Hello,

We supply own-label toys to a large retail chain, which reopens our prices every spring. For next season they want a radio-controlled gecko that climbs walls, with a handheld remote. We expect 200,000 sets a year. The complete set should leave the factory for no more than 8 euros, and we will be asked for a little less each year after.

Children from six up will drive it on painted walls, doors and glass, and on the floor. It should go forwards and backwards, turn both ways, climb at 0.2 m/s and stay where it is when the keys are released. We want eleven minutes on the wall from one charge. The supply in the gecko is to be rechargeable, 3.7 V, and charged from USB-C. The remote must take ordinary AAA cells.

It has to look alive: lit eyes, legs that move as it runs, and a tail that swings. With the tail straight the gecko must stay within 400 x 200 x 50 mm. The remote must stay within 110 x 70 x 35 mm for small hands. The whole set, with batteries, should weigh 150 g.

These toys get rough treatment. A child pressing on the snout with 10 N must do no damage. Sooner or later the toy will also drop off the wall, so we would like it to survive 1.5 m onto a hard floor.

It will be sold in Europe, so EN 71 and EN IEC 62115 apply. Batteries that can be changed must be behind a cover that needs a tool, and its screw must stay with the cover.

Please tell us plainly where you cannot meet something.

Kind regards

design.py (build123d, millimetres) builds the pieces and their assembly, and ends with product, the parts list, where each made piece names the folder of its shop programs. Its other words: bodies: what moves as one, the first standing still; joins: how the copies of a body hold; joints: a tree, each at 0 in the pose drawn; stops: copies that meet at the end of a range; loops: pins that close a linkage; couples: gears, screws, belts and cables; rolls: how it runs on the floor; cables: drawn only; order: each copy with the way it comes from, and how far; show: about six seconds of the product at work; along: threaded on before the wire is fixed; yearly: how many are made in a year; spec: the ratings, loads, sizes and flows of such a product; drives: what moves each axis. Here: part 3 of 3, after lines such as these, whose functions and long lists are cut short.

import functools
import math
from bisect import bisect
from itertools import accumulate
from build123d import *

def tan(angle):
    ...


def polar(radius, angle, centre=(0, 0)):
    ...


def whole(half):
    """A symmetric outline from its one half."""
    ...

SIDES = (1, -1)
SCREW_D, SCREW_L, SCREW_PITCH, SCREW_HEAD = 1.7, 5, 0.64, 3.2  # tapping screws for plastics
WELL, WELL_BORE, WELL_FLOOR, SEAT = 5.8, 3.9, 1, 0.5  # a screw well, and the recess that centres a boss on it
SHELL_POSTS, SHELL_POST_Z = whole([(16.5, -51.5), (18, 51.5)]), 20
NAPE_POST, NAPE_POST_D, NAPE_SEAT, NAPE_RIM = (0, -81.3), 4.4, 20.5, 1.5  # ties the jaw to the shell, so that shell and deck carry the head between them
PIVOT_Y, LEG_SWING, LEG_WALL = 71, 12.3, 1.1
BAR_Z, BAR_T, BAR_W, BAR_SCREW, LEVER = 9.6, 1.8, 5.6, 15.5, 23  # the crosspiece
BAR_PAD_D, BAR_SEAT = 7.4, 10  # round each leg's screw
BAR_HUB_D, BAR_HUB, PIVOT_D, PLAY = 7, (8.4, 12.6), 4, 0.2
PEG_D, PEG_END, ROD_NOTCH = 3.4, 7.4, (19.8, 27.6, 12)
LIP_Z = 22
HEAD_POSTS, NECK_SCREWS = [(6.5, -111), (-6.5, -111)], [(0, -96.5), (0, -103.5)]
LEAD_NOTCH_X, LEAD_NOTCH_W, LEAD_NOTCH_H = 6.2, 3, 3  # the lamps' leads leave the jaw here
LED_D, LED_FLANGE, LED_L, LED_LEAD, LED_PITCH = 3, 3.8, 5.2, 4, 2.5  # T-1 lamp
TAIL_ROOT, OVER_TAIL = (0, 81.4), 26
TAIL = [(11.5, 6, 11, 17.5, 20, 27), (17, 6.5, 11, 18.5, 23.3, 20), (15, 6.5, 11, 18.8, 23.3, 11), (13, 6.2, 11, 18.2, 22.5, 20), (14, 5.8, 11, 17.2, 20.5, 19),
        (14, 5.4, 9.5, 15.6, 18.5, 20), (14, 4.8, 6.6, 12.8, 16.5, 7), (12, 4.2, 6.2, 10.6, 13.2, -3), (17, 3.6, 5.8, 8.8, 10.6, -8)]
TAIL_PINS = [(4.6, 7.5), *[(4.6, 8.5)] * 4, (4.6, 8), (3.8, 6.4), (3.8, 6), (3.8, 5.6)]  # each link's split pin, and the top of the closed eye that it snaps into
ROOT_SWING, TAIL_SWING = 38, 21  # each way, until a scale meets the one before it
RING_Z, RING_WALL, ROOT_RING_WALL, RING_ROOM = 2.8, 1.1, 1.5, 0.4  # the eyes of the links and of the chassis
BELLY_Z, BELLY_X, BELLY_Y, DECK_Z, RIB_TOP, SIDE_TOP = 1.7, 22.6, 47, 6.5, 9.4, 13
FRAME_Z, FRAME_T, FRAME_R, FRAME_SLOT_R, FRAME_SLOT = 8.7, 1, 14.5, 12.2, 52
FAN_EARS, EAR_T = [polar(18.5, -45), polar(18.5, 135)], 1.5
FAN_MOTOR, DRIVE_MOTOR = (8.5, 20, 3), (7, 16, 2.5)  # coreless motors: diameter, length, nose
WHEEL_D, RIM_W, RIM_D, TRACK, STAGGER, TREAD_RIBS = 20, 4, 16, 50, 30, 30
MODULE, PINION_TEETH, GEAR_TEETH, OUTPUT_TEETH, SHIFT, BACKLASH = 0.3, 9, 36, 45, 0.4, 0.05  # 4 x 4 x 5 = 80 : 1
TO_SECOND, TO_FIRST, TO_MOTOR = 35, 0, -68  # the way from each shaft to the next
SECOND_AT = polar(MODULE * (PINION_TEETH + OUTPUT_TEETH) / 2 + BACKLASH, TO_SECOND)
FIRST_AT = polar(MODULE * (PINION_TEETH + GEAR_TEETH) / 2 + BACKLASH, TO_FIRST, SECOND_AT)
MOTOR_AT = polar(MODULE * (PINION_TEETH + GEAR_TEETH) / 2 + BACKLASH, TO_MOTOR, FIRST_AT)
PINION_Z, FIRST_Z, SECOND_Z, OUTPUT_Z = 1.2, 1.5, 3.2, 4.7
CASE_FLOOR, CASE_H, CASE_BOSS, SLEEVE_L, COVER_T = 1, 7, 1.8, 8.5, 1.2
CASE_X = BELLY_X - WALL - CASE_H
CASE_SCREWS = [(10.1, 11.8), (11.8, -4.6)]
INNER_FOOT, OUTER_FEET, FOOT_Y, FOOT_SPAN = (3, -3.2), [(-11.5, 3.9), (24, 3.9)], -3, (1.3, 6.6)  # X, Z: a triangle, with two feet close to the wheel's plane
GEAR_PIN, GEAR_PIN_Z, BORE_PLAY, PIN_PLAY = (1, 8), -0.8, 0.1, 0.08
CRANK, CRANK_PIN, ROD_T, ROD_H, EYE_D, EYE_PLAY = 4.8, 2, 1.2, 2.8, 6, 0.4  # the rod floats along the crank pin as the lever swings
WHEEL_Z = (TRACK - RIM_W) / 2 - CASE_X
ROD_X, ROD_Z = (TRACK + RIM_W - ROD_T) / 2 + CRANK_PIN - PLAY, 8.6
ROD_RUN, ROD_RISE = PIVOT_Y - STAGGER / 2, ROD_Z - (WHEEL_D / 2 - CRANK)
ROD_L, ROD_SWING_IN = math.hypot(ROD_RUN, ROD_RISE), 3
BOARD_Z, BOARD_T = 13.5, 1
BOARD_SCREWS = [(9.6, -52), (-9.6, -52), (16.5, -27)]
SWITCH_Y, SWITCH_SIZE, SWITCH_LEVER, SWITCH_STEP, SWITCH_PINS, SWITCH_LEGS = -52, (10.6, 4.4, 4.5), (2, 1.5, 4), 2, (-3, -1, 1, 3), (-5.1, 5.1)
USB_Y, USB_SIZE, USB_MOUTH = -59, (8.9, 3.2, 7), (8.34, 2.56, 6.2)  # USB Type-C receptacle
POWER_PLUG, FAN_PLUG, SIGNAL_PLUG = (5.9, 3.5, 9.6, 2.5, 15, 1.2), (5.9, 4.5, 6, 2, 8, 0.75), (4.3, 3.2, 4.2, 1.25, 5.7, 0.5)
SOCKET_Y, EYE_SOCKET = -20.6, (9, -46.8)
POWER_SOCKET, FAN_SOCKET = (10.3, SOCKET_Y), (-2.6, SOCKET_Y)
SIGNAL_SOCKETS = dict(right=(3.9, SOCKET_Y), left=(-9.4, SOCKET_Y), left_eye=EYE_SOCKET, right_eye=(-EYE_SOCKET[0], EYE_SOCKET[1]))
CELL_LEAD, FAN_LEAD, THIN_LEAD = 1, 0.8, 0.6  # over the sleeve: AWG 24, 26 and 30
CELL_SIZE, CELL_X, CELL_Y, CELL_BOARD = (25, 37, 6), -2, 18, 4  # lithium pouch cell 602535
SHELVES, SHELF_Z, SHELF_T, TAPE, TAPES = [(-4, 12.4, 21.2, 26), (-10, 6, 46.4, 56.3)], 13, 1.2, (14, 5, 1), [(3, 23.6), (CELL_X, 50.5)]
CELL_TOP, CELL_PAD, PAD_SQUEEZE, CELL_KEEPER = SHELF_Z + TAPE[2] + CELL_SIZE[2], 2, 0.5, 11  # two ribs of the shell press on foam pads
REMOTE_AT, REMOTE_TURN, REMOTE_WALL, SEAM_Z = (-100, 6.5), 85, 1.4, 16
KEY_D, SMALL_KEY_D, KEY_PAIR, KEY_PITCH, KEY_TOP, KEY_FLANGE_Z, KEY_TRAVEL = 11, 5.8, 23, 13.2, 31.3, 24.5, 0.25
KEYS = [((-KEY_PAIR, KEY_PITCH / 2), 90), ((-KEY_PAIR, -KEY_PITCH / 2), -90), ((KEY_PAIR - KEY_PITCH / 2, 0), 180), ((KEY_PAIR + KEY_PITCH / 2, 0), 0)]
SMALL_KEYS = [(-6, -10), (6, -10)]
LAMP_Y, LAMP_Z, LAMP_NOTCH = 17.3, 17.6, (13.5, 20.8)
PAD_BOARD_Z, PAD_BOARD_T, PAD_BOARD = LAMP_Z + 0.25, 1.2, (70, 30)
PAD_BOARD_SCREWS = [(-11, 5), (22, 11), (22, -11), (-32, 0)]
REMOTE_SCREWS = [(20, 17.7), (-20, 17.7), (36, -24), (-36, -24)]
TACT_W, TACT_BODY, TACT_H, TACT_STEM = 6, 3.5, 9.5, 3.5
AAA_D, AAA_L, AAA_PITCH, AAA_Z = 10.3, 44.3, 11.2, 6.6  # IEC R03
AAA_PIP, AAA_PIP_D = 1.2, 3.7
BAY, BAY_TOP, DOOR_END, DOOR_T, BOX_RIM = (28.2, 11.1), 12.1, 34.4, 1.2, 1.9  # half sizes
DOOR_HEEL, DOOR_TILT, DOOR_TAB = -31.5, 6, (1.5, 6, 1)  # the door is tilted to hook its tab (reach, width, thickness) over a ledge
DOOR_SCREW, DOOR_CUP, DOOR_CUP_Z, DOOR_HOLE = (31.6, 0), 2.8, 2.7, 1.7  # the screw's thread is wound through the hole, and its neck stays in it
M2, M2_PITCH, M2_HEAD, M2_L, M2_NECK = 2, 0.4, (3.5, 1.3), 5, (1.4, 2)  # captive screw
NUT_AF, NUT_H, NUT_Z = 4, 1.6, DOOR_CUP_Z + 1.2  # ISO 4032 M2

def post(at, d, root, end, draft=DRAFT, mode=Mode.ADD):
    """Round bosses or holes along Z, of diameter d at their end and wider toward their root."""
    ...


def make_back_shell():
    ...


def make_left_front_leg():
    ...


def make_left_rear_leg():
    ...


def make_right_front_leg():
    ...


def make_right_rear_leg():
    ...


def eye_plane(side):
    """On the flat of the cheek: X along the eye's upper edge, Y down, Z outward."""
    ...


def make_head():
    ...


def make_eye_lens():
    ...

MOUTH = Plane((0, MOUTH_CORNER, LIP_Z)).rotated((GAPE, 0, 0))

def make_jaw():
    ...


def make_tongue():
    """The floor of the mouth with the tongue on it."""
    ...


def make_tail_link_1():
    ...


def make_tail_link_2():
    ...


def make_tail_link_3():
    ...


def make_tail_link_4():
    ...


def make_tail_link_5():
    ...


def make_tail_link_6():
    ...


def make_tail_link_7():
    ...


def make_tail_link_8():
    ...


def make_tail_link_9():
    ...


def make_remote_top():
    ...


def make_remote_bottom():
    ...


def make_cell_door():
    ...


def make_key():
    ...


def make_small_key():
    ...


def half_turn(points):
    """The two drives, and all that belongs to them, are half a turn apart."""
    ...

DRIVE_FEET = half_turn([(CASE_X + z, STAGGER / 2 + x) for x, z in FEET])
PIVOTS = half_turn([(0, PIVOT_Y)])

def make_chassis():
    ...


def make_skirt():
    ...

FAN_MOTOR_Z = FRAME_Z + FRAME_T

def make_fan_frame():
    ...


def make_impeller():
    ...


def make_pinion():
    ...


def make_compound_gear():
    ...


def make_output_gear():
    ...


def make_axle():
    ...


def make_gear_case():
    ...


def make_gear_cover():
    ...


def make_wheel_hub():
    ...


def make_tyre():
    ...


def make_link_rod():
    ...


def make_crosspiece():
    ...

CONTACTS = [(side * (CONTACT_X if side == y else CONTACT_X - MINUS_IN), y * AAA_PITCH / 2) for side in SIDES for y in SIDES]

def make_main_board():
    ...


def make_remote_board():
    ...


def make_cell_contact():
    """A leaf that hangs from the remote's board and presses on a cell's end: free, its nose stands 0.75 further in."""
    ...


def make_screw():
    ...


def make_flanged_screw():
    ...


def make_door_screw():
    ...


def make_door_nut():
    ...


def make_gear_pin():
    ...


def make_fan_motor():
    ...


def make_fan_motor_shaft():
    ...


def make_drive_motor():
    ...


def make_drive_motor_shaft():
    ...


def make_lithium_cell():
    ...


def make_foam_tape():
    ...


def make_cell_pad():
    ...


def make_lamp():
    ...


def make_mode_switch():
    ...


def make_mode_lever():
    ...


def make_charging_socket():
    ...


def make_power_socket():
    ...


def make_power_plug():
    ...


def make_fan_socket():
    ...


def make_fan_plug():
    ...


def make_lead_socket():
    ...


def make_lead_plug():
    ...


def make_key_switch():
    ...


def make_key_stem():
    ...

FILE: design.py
def make_aaa_cell():
    with BuildPart() as cell:
        post([(0, 0)], AAA_D, 0, AAA_L - AAA_PIP, 0)
        chamfer(cell.edges().filter_by(GeomType.CIRCLE), 0.4)
        post([(0, 0)], AAA_PIP_D, AAA_L - AAA_PIP, AAA_L, 0)
    return cell.part


# ---------------------------------------------------------------- where the pieces stand
def meshing(angle, teeth_a, teeth_b, way):
    """The turn of a gear that meshes with one standing at that angle; way points from this one to it."""
    return way + 180 - (180 - teeth_a * (way - angle)) / teeth_b


def tail_places():
    at, heading, places = TAIL_ROOT, 90, []
    for length, *_, bend in TAIL:
        heading += bend
        places.append(Location(at, heading))
        at = polar(length, heading, at)
    return places


def heads_up(points, z):
    return [Pos(x, y, z) for x, y in points]


def heads_down(points, z):
    return [Pos(x, y, z) * Rot(180, 0, 0) for x, y in points]


SECOND_TURN = meshing(0, OUTPUT_TEETH, PINION_TEETH, TO_SECOND)
FIRST_TURN = meshing(SECOND_TURN, GEAR_TEETH, PINION_TEETH, TO_FIRST)
PINION_TURN = meshing(FIRST_TURN, GEAR_TEETH, PINION_TEETH, TO_MOTOR)
HALVES = [Rot(0, 0, 0), Rot(0, 0, 180)]  # left wheel with the rear legs, right wheel with the front legs
DRIVES = [half * Plane((CASE_X, STAGGER / 2, WHEEL_D / 2), x_dir=(0, 1, 0), z_dir=(1, 0, 0)).location for half in HALVES]
RODS = [half * Pos(ROD_X, STAGGER / 2, WHEEL_D / 2 - CRANK) * Rot(math.degrees(math.atan2(ROD_RISE, ROD_RUN)), 0, 0) for half in HALVES]
EYES = [eye_plane(side).location for side in SIDES]
EYE_LAMPS = [eye * Pos(0, 0, -LED_L - 0.6) for eye in EYES]
LINKS = tail_places()
FAN = Pos(0, 0, FAN_MOTOR_Z) * Rot(180, 0, 0)
SWITCH = Pos(0, SWITCH_Y, BOARD_Z) * Rot(180, 0, 0)
BOARD_TOP, PAD_BOARD_TOP = BOARD_Z + BOARD_T, PAD_BOARD_Z + PAD_BOARD_T
REMOTE = Location(REMOTE_AT, REMOTE_TURN)
KEY_PLACES = [REMOTE * Location(at, turn) for at, turn in KEYS + [(at, 0) for at in SMALL_KEYS]]

if __name__ == "__main__":
    tapping_screw, flanged_screw, gear_pin, lamp = make_screw(), make_flanged_screw(), make_gear_pin(), make_lamp()
    case, cover, pinion, compound, output, axle = make_gear_case(), make_gear_cover(), make_pinion(), make_compound_gear(), make_output_gear(), make_axle()
    motor, rotor, hub, tyre, rod, crosspiece = make_drive_motor(), make_drive_motor_shaft(), make_wheel_hub(), make_tyre(), make_link_rod(), make_crosspiece()
    lens, tape, cell_pad, contact, aaa = make_eye_lens(), make_foam_tape(), make_cell_pad(), make_cell_contact(), make_aaa_cell()
    lead_socket, lead_plug = make_lead_socket(), make_lead_plug()
    large_key, small_key, key_switch, key_stem = make_key(), make_small_key(), make_key_switch(), make_key_stem()
    assembly = Compound(children=[
        Location() * make_chassis(),  # Chassis-1
        Location() * make_skirt(),  # Skirt-1
        Location() * make_back_shell(),  # Back shell-1
        *[place * tapping_screw for place in heads_down(SHELL_POSTS, SHELL_POST_Z - WELL_FLOOR)],  # Shell screw
        Location() * make_fan_frame(),  # Fan frame-1
        FAN * make_fan_motor(),  # Fan motor-1
        FAN * make_fan_motor_shaft(),  # Fan motor shaft-1
        Location() * make_impeller(),  # Impeller-1
        *[place * tapping_screw for place in heads_up(FAN_EARS, FRAME_Z + EAR_T)],  # Fan screw
        *[drive * case for drive in DRIVES],  # Gear case
        *[drive * cover for drive in DRIVES],  # Gear cover
        *[drive * Pos(*MOTOR_AT) * motor for drive in DRIVES],  # Drive motor
        *[drive * Pos(*MOTOR_AT) * rotor for drive in DRIVES],  # Drive motor shaft
        *[drive * Pos(*MOTOR_AT, PINION_Z) * Rot(0, 0, PINION_TURN) * pinion for drive in DRIVES],  # Pinion
        *[drive * Pos(*FIRST_AT, FIRST_Z) * Rot(0, 0, FIRST_TURN) * compound for drive in DRIVES],  # Compound gear
        *[drive * Pos(*SECOND_AT, SECOND_Z) * Rot(0, 0, SECOND_TURN) * compound for drive in DRIVES],  # Compound gear
        *[drive * Pos(*at, GEAR_PIN_Z) * gear_pin for drive in DRIVES for at in (FIRST_AT, SECOND_AT)],  # Gear pin
        *[drive * output for drive in DRIVES],  # Output gear
        *[drive * axle for drive in DRIVES],  # Axle
        *[drive * Pos(0, 0, WHEEL_Z) * hub for drive in DRIVES],  # Wheel hub
        *[drive * Pos(0, 0, WHEEL_Z) * tyre for drive in DRIVES],  # Tyre
        *[drive * place * tapping_screw for drive in DRIVES for place in heads_up(CASE_SCREWS, CASE_H + COVER_T)],  # Case screw
        *[place * tapping_screw for place in heads_up(DRIVE_FEET, WHEEL_D / 2 + FOOT_Y + EAR_T)],  # Drive screw
        *[place * rod for place in RODS],  # Link rod
        *[drive * Pos(0, -CRANK, WHEEL_Z + RIM_W + CRANK_PIN) * flanged_screw for drive in DRIVES],  # Crank screw
        *[Pos(*at) * crosspiece for at in PIVOTS],  # Crosspiece
        Location() * make_left_rear_leg(),  # Left rear leg-1
        Location() * make_right_rear_leg(),  # Right rear leg-1
        Location() * make_left_front_leg(),  # Left front leg-1
        Location() * make_right_front_leg(),  # Right front leg-1
        *[place * tapping_screw for place in heads_down(half_turn(whole([(BAR_SCREW, PIVOT_Y)])), BAR_SEAT)],  # Leg screw
        *[place * flanged_screw for place in heads_up(PIVOTS, BAR_HUB[1] + PLAY / 2)],  # Pivot screw
        *[place * flanged_screw for place in heads_down(half_turn([(LEVER, PIVOT_Y)]), PEG_END)],  # Rod screw
        Location() * make_head(),  # Head-1
        Location() * make_jaw(),  # Jaw-1
        MOUTH.location * make_tongue(),  # Tongue-1
        *[eye * lens for eye in EYES],  # Eye lens
        *[place * lamp for place in EYE_LAMPS],  # Eye lamp
        *[place * tapping_screw for place in heads_down(HEAD_POSTS, LIP_Z - SEAT - WELL_FLOOR)],  # Head screw
        *[place * tapping_screw for place in heads_down(NECK_SCREWS, DECK_Z)],  # Neck screw
        heads_down([NAPE_POST], NAPE_SEAT - WELL_FLOOR)[0] * tapping_screw,  # Nape screw-1
        LINKS[0] * make_tail_link_1(),  # Tail link 1-1
        LINKS[1] * make_tail_link_2(),  # Tail link 2-1
        LINKS[2] * make_tail_link_3(),  # Tail link 3-1
        LINKS[3] * make_tail_link_4(),  # Tail link 4-1
        LINKS[4] * make_tail_link_5(),  # Tail link 5-1
        LINKS[5] * make_tail_link_6(),  # Tail link 6-1
        LINKS[6] * make_tail_link_7(),  # Tail link 7-1
        LINKS[7] * make_tail_link_8(),  # Tail link 8-1
        LINKS[8] * make_tail_link_9(),  # Tail link 9-1
        Pos(0, 0, BOARD_Z) * make_main_board(),  # Main board-1
        SWITCH * make_mode_switch(),  # Mode switch-1
        SWITCH * make_mode_lever(),  # Mode lever-1
        Pos(0, USB_Y, BOARD_Z) * Rot(180, 0, 0) * make_charging_socket(),  # Charging socket-1
        Pos(*POWER_SOCKET, BOARD_TOP) * make_power_socket(),  # Power socket-1
        Pos(*POWER_SOCKET, BOARD_TOP) * make_power_plug(),  # Power plug-1
        Pos(*FAN_SOCKET, BOARD_TOP) * make_fan_socket(),  # Fan socket-1
        Pos(*FAN_SOCKET, BOARD_TOP) * make_fan_plug(),  # Fan plug-1
        *[place * lead_socket for place in heads_up(SIGNAL_SOCKETS.values(), BOARD_TOP)],  # Lead socket
        *[place * lead_plug for place in heads_up(SIGNAL_SOCKETS.values(), BOARD_TOP)],  # Lead plug
        *[place * tapping_screw for place in heads_up(BOARD_SCREWS, BOARD_TOP)],  # Board screw
        *[Pos(*at, SHELF_Z) * tape for at in TAPES],  # Foam tape
        Pos(CELL_X, CELL_Y, SHELF_Z + TAPE[2]) * make_lithium_cell(),  # Lithium cell-1
        *[Pos(*at, CELL_TOP) * cell_pad for at in TAPES],  # Cell pad
        REMOTE * make_remote_top(),  # Remote top-1
        REMOTE * make_remote_bottom(),  # Remote bottom-1
        REMOTE * make_cell_door(),  # Cell door-1
        REMOTE * Pos(0, 0, PAD_BOARD_Z) * make_remote_board(),  # Remote board-1
        *[place * large_key for place in KEY_PLACES[:4]],  # Key
        *[place * small_key for place in KEY_PLACES[4:]],  # Small key
        *[place * Pos(0, 0, PAD_BOARD_TOP) * key_switch for place in KEY_PLACES],  # Key switch
        *[place * Pos(0, 0, PAD_BOARD_TOP) * key_stem for place in KEY_PLACES],  # Key stem
        REMOTE * Pos(0, LAMP_Y, LAMP_Z) * Rot(-90, 0, 0) * lamp,  # Remote lamp-1
        *[REMOTE * Location(at, 0 if at[0] > 0 else 180) * contact for at in CONTACTS],  # Cell contact
        *[REMOTE * half * Pos(-AAA_L / 2, AAA_PITCH / 2, AAA_Z) * Rot(0, 90, 0) * aaa for half in HALVES],  # AAA cell
        *[REMOTE * place * tapping_screw for place in heads_down(PAD_BOARD_SCREWS, PAD_BOARD_Z)],  # Remote board screw
        *[REMOTE * place * tapping_screw for place in heads_down(REMOTE_SCREWS, SEAM_Z - SEAT - WELL_FLOOR)],  # Remote screw
        REMOTE * Pos(*DOOR_SCREW, NUT_Z) * Rot(0, 0, 30) * make_door_nut(),  # Door nut-1
        REMOTE * heads_down([DOOR_SCREW], DOOR_CUP_Z - WELL_FLOOR)[0] * make_door_screw(),  # Door screw-1
    ])


# ---------------------------------------------------------------- the product
LIME, TURQUOISE, WHITE, BLACK = "#a9d52f plastic", "#6fdde8 plastic", "#e4e4e0 plastic", "black plastic"
UP, DOWNWARD = [0, 0, 1], [0, 0, -1]


def made(name, material, finish, **more):
    return {name: {"folder": name.lower().replace(" ", "_"), "material": material, "finish": finish, **more}}


def bought(names, sold_as, material, finish, grams, **more):
    return {name: {"bought": sold_as, "material": material, "finish": finish, "grams": grams, **more} for name in names}


def copies(name, *numbers):
    return [f"{name}-{k}" for k in numbers]


def point(place, *at):
    return list((place * Pos(*at)).position)


def way(place, *direction):
    return list((place * Pos(*direction)).position - place.position)


def put(names, direction, travel):
    return {"put": names if isinstance(names, list) else [names], "from": direction, "travel": travel}


def group(name, first, *steps):
    return {"group": name, "steps": [{"put": first if isinstance(first, list) else [first]}, *steps]}


def hinge(name, on, at, axis, **more):
    return {"name": name, "type": "hinge", "on": on, "moves": name, "at": at, "axis": axis, **more}


def lead_pair(d, *stations):
    """A red and a black lead side by side through stations: place, direction, and the step from their middle to the red one."""
    return [{"d": d, "finish": colour, "through": [["chassis", list(Vector(at) + Vector(gap) * side), list(direction)] for at, direction, gap in stations]}
            for side, colour in zip(SIDES, ("red plastic", "black plastic"))]


def into_plug(at, size, heading, radius=4):
    """The last two stations of a pair that comes along Y and turns down into a plug."""
    top, gap = BOARD_TOP + size[4], (-heading * size[3] / 2, 0, 0)
    return ((at[0], at[1] - heading * radius, top + radius), (0, heading, 0), gap), ((*at, top), DOWNWARD, gap)


def eye_leads(side):
    """From a lamp's legs, between the head's posts and through its notch in the jaw to its plug."""
    lamp_place, gap = EYE_LAMPS[SIDES.index(side)], (-SIGNAL_PLUG[3] / 2, 0, 0)
    x, back = side * SIGNAL_PLUG[3], (0, 1, 0)
    return lead_pair(THIN_LEAD, (point(lamp_place, 0, 0, -LED_LEAD), way(lamp_place, 0, 0, -1), way(lamp_place, LED_PITCH / 2, 0, 0)), ((x, -116, 27), back, gap),
                     ((x, -106, 25), back, gap), *[((side * LEAD_NOTCH_X, y, LIP_Z - LEAD_NOTCH_H / 2), back, gap) for y in (-91, -78)], *into_plug((side * EYE_SOCKET[0], EYE_SOCKET[1]), SIGNAL_PLUG, 1))


FAN_MOTOR_NAME, DRIVE_MOTOR_NAME = "coreless motor 8.5 x 20, knurled shaft 1, 3.7 V, 46000 rpm", "coreless motor 7 x 16, knurled shaft 1, 3.7 V, 30000 rpm"
SWITCH_NAME, TACT_NAME = "slide switch SP3T, 3 positions, 10.6 x 4.4, 2 mm travel, lever 4", "tactile switch 6 x 6 x 9.5, surface mount, 1.6 N"
HANDS, ENDS = ("left", "right"), ("rear", "front")
KEY_NAMES = ["forward key", "reverse key", "left key", "right key", "left trim key", "right trim key"]
KEY_CAPS = copies("Key", 1, 2, 3, 4) + copies("Small key", 1, 2)
LINK_COPIES = [f"Tail link {k + 1}-1" for k in range(len(TAIL))]
LINK_BODIES = [f"tail {k + 1}" for k in range(len(TAIL))]
TAIL_CLEAR = {LINK_BODIES[0]: -TAIL[0][-1]}
REMOTE_COPIES = ["Remote top-1", "Remote bottom-1", "Cell door-1", "Remote board-1", "Remote lamp-1", *copies("Key switch", *range(1, 7)), *copies("Cell contact", 1, 2, 3, 4), *copies("AAA cell", 1, 2),
                 *copies("Remote board screw", 1, 2, 3, 4), *copies("Remote screw", 1, 2, 3, 4), "Door nut-1", "Door screw-1"]

pieces = {}
for name in ("Head", "Jaw", "Tongue", "Left front leg", "Right front leg", "Left rear leg", "Right rear leg", "Remote top", "Remote bottom", "Cell door"):
    pieces |= made(name, "ABS", LIME)
for name in ("Back shell", "Key", "Small key"):
    pieces |= made(name, "ABS", TURQUOISE)
for name in ("Fan frame", "Impeller"):  # acetal bears the fan motor's heat, and neither swells nor softens in damp air
    pieces |= made(name, "acetal (POM)", BLACK)
for name in ("Gear case", "Gear cover"):  # acetal, as the axle runs straight in their bores
    pieces |= made(name, "acetal (POM)", BLACK)
for name in ("Output gear", "Wheel hub", "Crosspiece"):
    pieces |= made(name, "acetal (POM)", WHITE)
for name in LINK_COPIES:
    pieces |= made(name[:-2], "PP", LIME)
pieces |= made("Chassis", "ABS", BLACK) | made("Pinion", "PA6", WHITE) | made("Compound gear", "PA6", WHITE) | made("Link rod", "acetal (POM)", LIME)
pieces |= made("Eye lens", "PC", "#1f8a3a plastic") | made("Tyre", "silicone", "black rubber") | made("Skirt", "fabric", "black fabric")  # the lens is translucent and the fabric coated airtight
pieces |= made("Axle", "cold-heading steel C10C", "nickel") | made("Cell contact", "spring steel", "nickel", flexible=True) | made("Main board", "FR4", "green") | made("Remote board", "FR4", "green")

pieces |= {f"{name} screw": {"bought": f"TAPPING {SCREW_D}x{SCREW_L}"} for name in ("Shell", "Fan", "Case", "Drive", "Leg", "Head", "Neck", "Nape", "Board", "Remote board", "Remote")}
pieces |= bought(["Crank screw", "Pivot screw", "Rod screw"], "flanged tapping screw PWA 1.7 x 5", "steel", "zinc steel", 0.17,
                 threads=[{"male": True, "d": SCREW_D, "pitch": -SCREW_PITCH, "from": [0, 0, 0], "to": [0, 0, -SCREW_L]}])
pieces |= bought(["Door screw"], "captive pan head screw M2 x 5, shank necked to 1.4", "steel", "zinc steel", 0.18,
                 threads=[{"male": True, "d": M2, "pitch": M2_PITCH, "from": [0, 0, -M2_NECK[1]], "to": [0, 0, -M2_L]}])
pieces |= {"Door nut": {"bought": "ISO4032 M2"}, "Gear pin": {"bought": "ISO2338 1x8"}, "AAA cell": {"bought": "CELL AAA", "grams": 11}, "Eye lamp": {"bought": "LED 3", "finish": "clear"}, "Remote lamp": {"bought": "LED 3", "finish": "#8a1015 plastic"}}
pieces |= bought(["Fan motor"], FAN_MOTOR_NAME, "steel, nickel plated", "nickel", 5.47) | bought(["Fan motor shaft"], FAN_MOTOR_NAME, "stainless steel", "steel", 0.18)
pieces |= bought(["Drive motor"], DRIVE_MOTOR_NAME, "steel, nickel plated", "nickel", 2.5) | bought(["Drive motor shaft"], DRIVE_MOTOR_NAME, "stainless steel", "steel", 0.15)
pieces |= bought(["Mode switch"], SWITCH_NAME, "zinc steel", "zinc steel", 0.46) | bought(["Mode lever"], SWITCH_NAME, "pom", BLACK, 0.04)
pieces |= bought(["Key switch"], TACT_NAME, "pa6", BLACK, 0.25) | bought(["Key stem"], TACT_NAME, "pom", "grey plastic", 0.09)
pieces |= bought(["Lithium cell"], "high-rate lithium pouch cell 602535, 3.7 V, 0.5 Ah, 5 A, with protection board that reads its own NTC thermistor", "cell in aluminium foil", "aluminium", 9.7)
pieces |= bought(["Foam tape"], "double-sided foam tape 14 x 5 x 1", "foam", "white", 0.02) | bought(["Charging socket"], "USB-C receptacle, upright, 7 high, 5 V", "stainless steel", "steel", 0.6)
pieces |= bought(["Cell pad"], "self-adhesive foam pad 14 x 5 x 2", "foam", "black", 0.02)
pieces |= bought(["Power socket"], "2-pin board header, 2.5 mm pitch (Nano-Fit type), 6.5 A", "pa6", BLACK, 0.35) | bought(["Power plug"], "2-pin crimp plug, 2.5 mm pitch (Nano-Fit type), 6.5 A", "pa6", BLACK, 0.25)
pieces |= bought(["Fan socket"], "2-pin board header, 2 mm pitch (PH type), 2 A", "pa6", WHITE, 0.15) | bought(["Fan plug"], "2-pin crimp plug, 2 mm pitch (PH type), 2 A", "pa6", WHITE, 0.1)
pieces |= bought(["Lead socket"], "2-pin board header, 1.25 mm pitch (PicoBlade type), 1 A", "pa6", WHITE, 0.06) | bought(["Lead plug"], "2-pin crimp plug, 1.25 mm pitch (PicoBlade type), 1 A", "pa6", WHITE, 0.04)

bodies = {"chassis": ["Chassis-1"], "fan": ["Fan motor shaft-1", "Impeller-1"], "mode switch": ["Mode lever-1"], "remote": REMOTE_COPIES}
joins = [["Fan motor-1", "Fan frame-1", "press"], ["Impeller-1", "Fan motor shaft-1", "press"], ["Skirt-1", "Chassis-1", "glue"], ["Tongue-1", "Jaw-1", "glue"],
         ["Mode switch-1", "Main board-1", "solder"], ["Charging socket-1", "Main board-1", "solder"], ["Remote lamp-1", "Remote board-1", "solder"], ["Door nut-1", "Remote bottom-1", "press"]]
joints = [hinge("fan", "chassis", [0, 0, FAN_MOTOR_Z], UP),
          {"name": "mode switch", "type": "slide", "on": "chassis", "moves": "mode switch", "at": point(SWITCH, 0, 0, SWITCH_SIZE[2]), "axis": [1, 0, 0], "range": [0, 2 * SWITCH_STEP], "holds_by": ["Mode lever-1", "Mode switch-1"]},
          {"name": "remote", "type": "slide", "on": "chassis", "moves": "remote", "at": point(REMOTE, 0, 0, SEAM_Z), "axis": UP, "range": [0, 60], "loose": True}]
drives = [{"joint": "fan", "by": ["Fan motor-1", "Fan motor shaft-1"], "rated": 0.001, "peak": 0.0014, "speed": 35000 * 6}]
couples, loops, stops, units = [], [], [], []
for k, (hand, end, drive, rod_place) in enumerate(zip(HANDS, ENDS, DRIVES, RODS), 1):
    out, inward, pair = way(drive, 0, 0, 1), way(drive, 0, 0, -1), (2 * k - 1, 2 * k)
    wheel, second, first, rotor_name, legs, rod_name = f"{hand} wheel", f"{hand} second gear", f"{hand} first gear", f"{hand} rotor", f"{end} legs", f"{end} rod"
    bodies |= {wheel: [f"{name}-{k}" for name in ("Axle", "Output gear", "Wheel hub", "Tyre", "Crank screw")], second: [f"Compound gear-{k + 2}"], first: [f"Compound gear-{k}"],
               rotor_name: [f"Drive motor shaft-{k}", f"Pinion-{k}"], rod_name: [f"Link rod-{k}"],
               legs: [f"Crosspiece-{k}", f"Left {end} leg-1", f"Right {end} leg-1", *copies("Leg screw", *pair), f"Rod screw-{k}"]}
    joins += [[f"{a}-{k}", f"{b}-{k}", "press"] for a, b in (("Drive motor", "Gear case"), ("Pinion", "Drive motor shaft"), ("Output gear", "Axle"), ("Wheel hub", "Axle"))]
    joins += [[f"Tyre-{k}", f"Wheel hub-{k}", "press"]]  # stretched over the rim and its bead
    joins += [[pin, f"Gear case-{k}", "press"] for pin in copies("Gear pin", *pair)]  # a light push fit; the cover keeps them in
    joins += [[f"Eye lens-{k}", "Head-1", "glue"], [f"Eye lamp-{k}", f"Eye lens-{k}", "glue"], [f"Foam tape-{k}", "Chassis-1", "glue"], ["Lithium cell-1", f"Foam tape-{k}", "glue"],
              [f"Cell pad-{k}", "Lithium cell-1", "glue"]]
    clear = {"after": TAIL_CLEAR} if end == "rear" else {}
    joints += [hinge(name, "chassis", point(drive, *at, CASE_H / 2), [1, 0, 0], **clear) for name, at in ((wheel, (0, 0)), (second, SECOND_AT), (first, FIRST_AT), (rotor_name, MOTOR_AT))]
    joints += [hinge(legs, "chassis", [*PIVOTS[k - 1], BAR_Z], UP, range=[-LEG_SWING, LEG_SWING], **clear),
               {"name": rod_name, "type": "turn-slide", "on": wheel, "moves": rod_name, "at": point(rod_place, 0, 0, 0), "axis": out, "range": {"slide": [ROD_T + PLAY - CRANK_PIN, PLAY]}, **clear}]
    loops += [{"between": [rod_name, legs], "type": "ball", "at": point(rod_place, LEVER - ROD_X, ROD_L, 0), "axis": UP}]  # a loose eye that rocks on its peg
    couples += [{"follows": second, "drive": wheel, "ratio": -OUTPUT_TEETH / PINION_TEETH, "between": [f"Compound gear-{k + 2}", f"Output gear-{k}"]},
                {"follows": first, "drive": second, "ratio": -GEAR_TEETH / PINION_TEETH, "between": [f"Compound gear-{k}", f"Compound gear-{k + 2}"]},
                {"follows": rotor_name, "drive": first, "ratio": -GEAR_TEETH / PINION_TEETH, "between": [f"Pinion-{k}", f"Compound gear-{k}"]}]
    drives += [{"joint": wheel, "by": [f"Drive motor-{k}", f"Drive motor shaft-{k}"], "rated": 0.01, "peak": 0.04, "speed": 290 * 6}]
    units += [group(f"{hand} motor", [f"Drive motor-{k}", f"Drive motor shaft-{k}"], put(f"Pinion-{k}", out, 6)),
              group(f"{hand} axle", f"Output gear-{k}", put(f"Axle-{k}", out, 12)),
              group(f"{hand} tyre", f"Wheel hub-{k}", put(f"Tyre-{k}", out, 6)),
              group(f"{hand} drive", f"Gear case-{k}", put(copies("Gear pin", *pair), out, 10), put(f"@{hand} motor", inward, 16), put(f"Compound gear-{k}", out, 10), put(f"Compound gear-{k + 2}", out, 10),
                    put(f"@{hand} axle", out, 10), put(f"Gear cover-{k}", out, 10), put(copies("Case screw", *pair), out, 8), put(f"@{hand} tyre", out, 6)),
              group(legs, f"Crosspiece-{k}", put([f"Left {end} leg-1", f"Right {end} leg-1"], UP, 12), put(copies("Leg screw", *pair), DOWNWARD, 10))]
for k, (name, copy, place) in enumerate(zip(LINK_BODIES, LINK_COPIES, LINKS)):
    swing = TAIL_SWING if k else ROOT_SWING
    bodies[name] = [copy]
    before, ends = (["Chassis-1"] + LINK_COPIES)[k], [-swing - TAIL[k][-1], swing - TAIL[k][-1]]
    joins += [[copy, before, "snap"]]
    stops += [{"joint": name, "at": at, "between": [copy, before]} for at in ends]
    joints += [hinge(name, (["chassis"] + LINK_BODIES)[k], point(place, 0, 0, (RING_Z + TAIL_PINS[k][1]) / 2), UP, range=ends,
                     holds_by="hand", after=TAIL_CLEAR if k else {LINK_BODIES[1]: -TAIL[1][-1]})]
for k, (name, cap, place) in enumerate(zip(KEY_NAMES, KEY_CAPS, KEY_PLACES), 1):
    bodies[name] = [f"Key stem-{k}", cap]
    joins += [[cap, f"Key stem-{k}", "press"], [f"Key switch-{k}", "Remote board-1", "solder"]]  # a cap that sits loose is kept by its flange under the housing
    joints += [{"name": name, "type": "slide", "on": "remote", "moves": name, "at": point(place, 0, 0, PAD_BOARD_TOP + TACT_BODY), "axis": DOWNWARD, "range": [0, KEY_TRAVEL], "holds_by": [f"Key stem-{k}", f"Key switch-{k}"]}]
SOCKET_COPIES, PLUG_COPIES = ([f"Power {half}-1", f"Fan {half}-1", *copies(f"Lead {half}", 1, 2, 3, 4)] for half in ("socket", "plug"))
for socket_copy, plug_copy in zip(SOCKET_COPIES, PLUG_COPIES):
    joins += [[socket_copy, "Main board-1", "solder"], [plug_copy, socket_copy, "press"]]  # a plug latches in its socket as sold
joins += [[contact_copy, "Remote board-1", "solder"] for contact_copy in copies("Cell contact", 1, 2, 3, 4)]

order = [
    *units,
    group("fan unit", "Fan frame-1", put(["Fan motor-1", "Fan motor shaft-1"], UP, 18), put("Impeller-1", DOWNWARD, 8)),
    group("main board", "Main board-1", put(["Mode switch-1", "Mode lever-1"], DOWNWARD, 6), put("Charging socket-1", DOWNWARD, 6), put(SOCKET_COPIES, UP, 6)),
    *[group(f"{hand} eye", f"Eye lens-{k}", put(f"Eye lamp-{k}", way(eye, 0, 0, -1), 8)) for k, (hand, eye) in enumerate(zip(HANDS, EYES), 1)],
    group("jaw", "Jaw-1", put("Tongue-1", UP, 15)),
    group("head", "Head-1", *[{"put": [f"@{hand} eye"], "path": [way(eye, 0, 0, -3.4), [0, 0, -18]]} for hand, eye in zip(HANDS, EYES)], put("@jaw", DOWNWARD, 10), put(copies("Head screw", 1, 2), DOWNWARD, 20)),
    group("remote board", "Remote board-1", *[put([f"Key switch-{k}", f"Key stem-{k}"], UP, 5) for k in range(1, 7)], put(KEY_CAPS, UP, 8), put("Remote lamp-1", DOWNWARD, 5), put(copies("Cell contact", 1, 2, 3, 4), DOWNWARD, 6)),
    group("remote bottom", "Remote bottom-1", put("Door nut-1", UP, 14)),
    group("remote", "Remote top-1", put("@remote board", DOWNWARD, 20), put(copies("Remote board screw", 1, 2, 3, 4), DOWNWARD, 10), put("@remote bottom", DOWNWARD, 16),
          put(copies("Remote screw", 1, 2, 3, 4), DOWNWARD, 20), put(copies("AAA cell", 1, 2), DOWNWARD, 14),
          {"put": ["Cell door-1"], "turn": {"at": point(REMOTE, DOOR_HEEL, 0, DOOR_T), "axis": way(REMOTE, 0, 1, 0), "angle": DOOR_TILT}, "path": [way(REMOTE, DOOR_TAB[0], 0, -DOOR_TAB[0] * tan(DOOR_TILT)), [0, 0, -6]]},
          put("Door screw-1", DOWNWARD, 8)),
    {"put": ["Chassis-1"]},
    put("@fan unit", UP, 20), put(copies("Fan screw", 1, 2), UP, 10),
    put("@left drive", UP, 25), put("@right drive", UP, 25), put(copies("Drive screw", *range(1, 7)), UP, 20),
    put("@main board", UP, 20), put(copies("Board screw", 1, 2, 3), UP, 10),
    put(copies("Foam tape", 1, 2), UP, 10), put("Lithium cell-1", UP, 15), put(copies("Cell pad", 1, 2), UP, 10),
    put("@rear legs", UP, 20), put("@front legs", UP, 20), put(copies("Pivot screw", 1, 2), UP, 10),
    # Each rod is pushed onto its leg's peg from below and swung in onto its crank pin, both in plain view
    *[{"put": [f"Link rod-{k}"], "turn": {"at": point(place, (LEVER - ROD_X) / 2, ROD_L, 0), "axis": UP, "angle": ROD_SWING_IN}, "from": DOWNWARD, "travel": 14} for k, place in enumerate(RODS, 1)],
    put(copies("Rod screw", 1, 2), DOWNWARD, 10), *[put(f"Crank screw-{k}", way(drive, 0, 0, 1), 8) for k, drive in enumerate(DRIVES, 1)],
    put("@head", UP, 20), put(copies("Neck screw", 1, 2), DOWNWARD, 10),
    put(PLUG_COPIES, UP, 12),
    *[put(copy, UP, 24) for copy in LINK_COPIES],
    put("Back shell-1", UP, 45), put(copies("Shell screw", 1, 2, 3, 4), DOWNWARD, 22), put("Nape screw-1", DOWNWARD, 22), put("Skirt-1", DOWNWARD, 6),
    put("@remote", UP, 50)]

# Supply rails
#   VBAT, 3.0 to 4.2 V, 5 A: the protected cell, by the cell leads; charged with 0.42 A from the USB-C socket (5 V) by U4.
#   VM, the same, 2 A running, 5 A for seconds with a motor jammed: VBAT behind the main transistor Q1. The mode switch is the stop: at "off" Q1 blocks, which cuts all drives.
#   +3V3, 0.2 A: U3 from VM, for the radio controller U1.
#   Remote, 3 V, 30 mA: two AAA cells, by the four contacts.
# Loads
#   Fan motor, 1.5 A: Q2 with the diode D2, by the fan leads. It runs only at "wall", and U1 ramps it up with 2 A at most.
#     Jammed, it takes 4 A: the PTC fuse F1 (holds 2 A, trips at 3.5 A) then cuts it off within some 5 s, in which the motor warms by 20 K.
#   Wheel motors, 0.2 A each (0.75 A stalled): bridges A and B of U2, by the right and left leads; at rest U2 shorts them. No brakes or encoders.
#   Eye lamps, 10 mA each: outputs of U1 through R8 and R9, by the eye leads.
#   The only sensor is the divider R3, R4 on VM, by which U1 warns of a low cell.
FORWARD = (0, -1, 0)
POWER_GAP, FAN_GAP, THIN_GAP = ((size[3] / 2, 0, 0) for size in (POWER_PLUG, FAN_PLUG, SIGNAL_PLUG))
CELL_LEAD_X, RIGHT_X, LEFT_X = CELL_X + CELL_SIZE[0] / 2 - 3, SIGNAL_SOCKETS["right"][0], SHELVES[0][0] - 2.4
LEFT_TAIL, RIGHT_TAIL = (point(drive, *MOTOR_AT, 0.4 - DRIVE_MOTOR[1]) for drive in DRIVES)
cables = [
    *lead_pair(CELL_LEAD, ((CELL_LEAD_X, CELL_Y, CELL_TOP - CELL_SIZE[2] / 2), FORWARD, POWER_GAP), ((POWER_SOCKET[0], 2, CELL_TOP + 4), FORWARD, POWER_GAP), *into_plug(POWER_SOCKET, POWER_PLUG, -1)),
    *lead_pair(FAN_LEAD, (point(FAN, 0, 0, 0.4 - FAN_MOTOR[1]), UP, (FAN_MOTOR[0] / 5, 0, 0)), ((0, -4, FAN_MOTOR_Z + FAN_MOTOR[1] + 3.6), FORWARD, FAN_GAP),
               *into_plug(FAN_SOCKET, FAN_PLUG, -1, 7)),
    *lead_pair(THIN_LEAD, (LEFT_TAIL, (-1, 0, 0), (0, -DRIVE_MOTOR[0] / 5, 0)), ((LEFT_X, 26, 10), FORWARD, THIN_GAP), ((LEFT_X, 15, 12.3), FORWARD, THIN_GAP),
               *into_plug(SIGNAL_SOCKETS["left"], SIGNAL_PLUG, -1)),
    *lead_pair(THIN_LEAD, (RIGHT_TAIL, (1, 0, 0), (0, -DRIVE_MOTOR[0] / 5, 0)), ((RIGHT_X + 0.6, -26.5, 8.6), (0, 1, 0), THIN_GAP), ((RIGHT_X, -16.5, 11.3), (0, 1, 0), THIN_GAP),
               ((RIGHT_X, -12.6, 15.2), UP, THIN_GAP), ((RIGHT_X, -12.6, 20.2), UP, THIN_GAP), *into_plug(SIGNAL_SOCKETS["right"], SIGNAL_PLUG, -1)),
    *eye_leads(1), *eye_leads(-1)]

STRAIGHT, SWISH = ({name: share * link[-1] - link[-1] for name, link in zip(LINK_BODIES, TAIL)} for share in (0, -0.5))
show = [{"move": {"remote": 60, **STRAIGHT}, "seconds": 1},
        {"move": {"mode switch": 2 * SWITCH_STEP}, "light": True, "seconds": 0.5},
        {"move": {"fan": 1080, "forward key": KEY_TRAVEL}, "seconds": 0.6},
        {"move": {"roll": 126, "fan": 4320, **SWISH}, "seconds": 1.8, "steady": True},
        {"move": {"forward key": 0, "reverse key": KEY_TRAVEL, "fan": 4860}, "seconds": 0.3, "steady": True},
        {"move": {"roll": 0, "fan": 8100, **STRAIGHT}, "seconds": 1.8, "steady": True}]

product = {
    "name": "Wall-climbing remote-controlled gecko", "yearly": 200000,
    "pieces": pieces, "bodies": bodies, "joins": joins, "joints": joints, "stops": stops, "loops": loops, "couples": couples, "drives": drives, "cables": cables, "order": order,
    "rolls": {"along": [0, -1, 0], "wheels": [["left wheel", "Tyre-1"], ["right wheel", "Tyre-2"]]},
    "show": show,
    "spec": {"grams": 150, "volts": 3.7, "run_hours": 11 / 60},
}
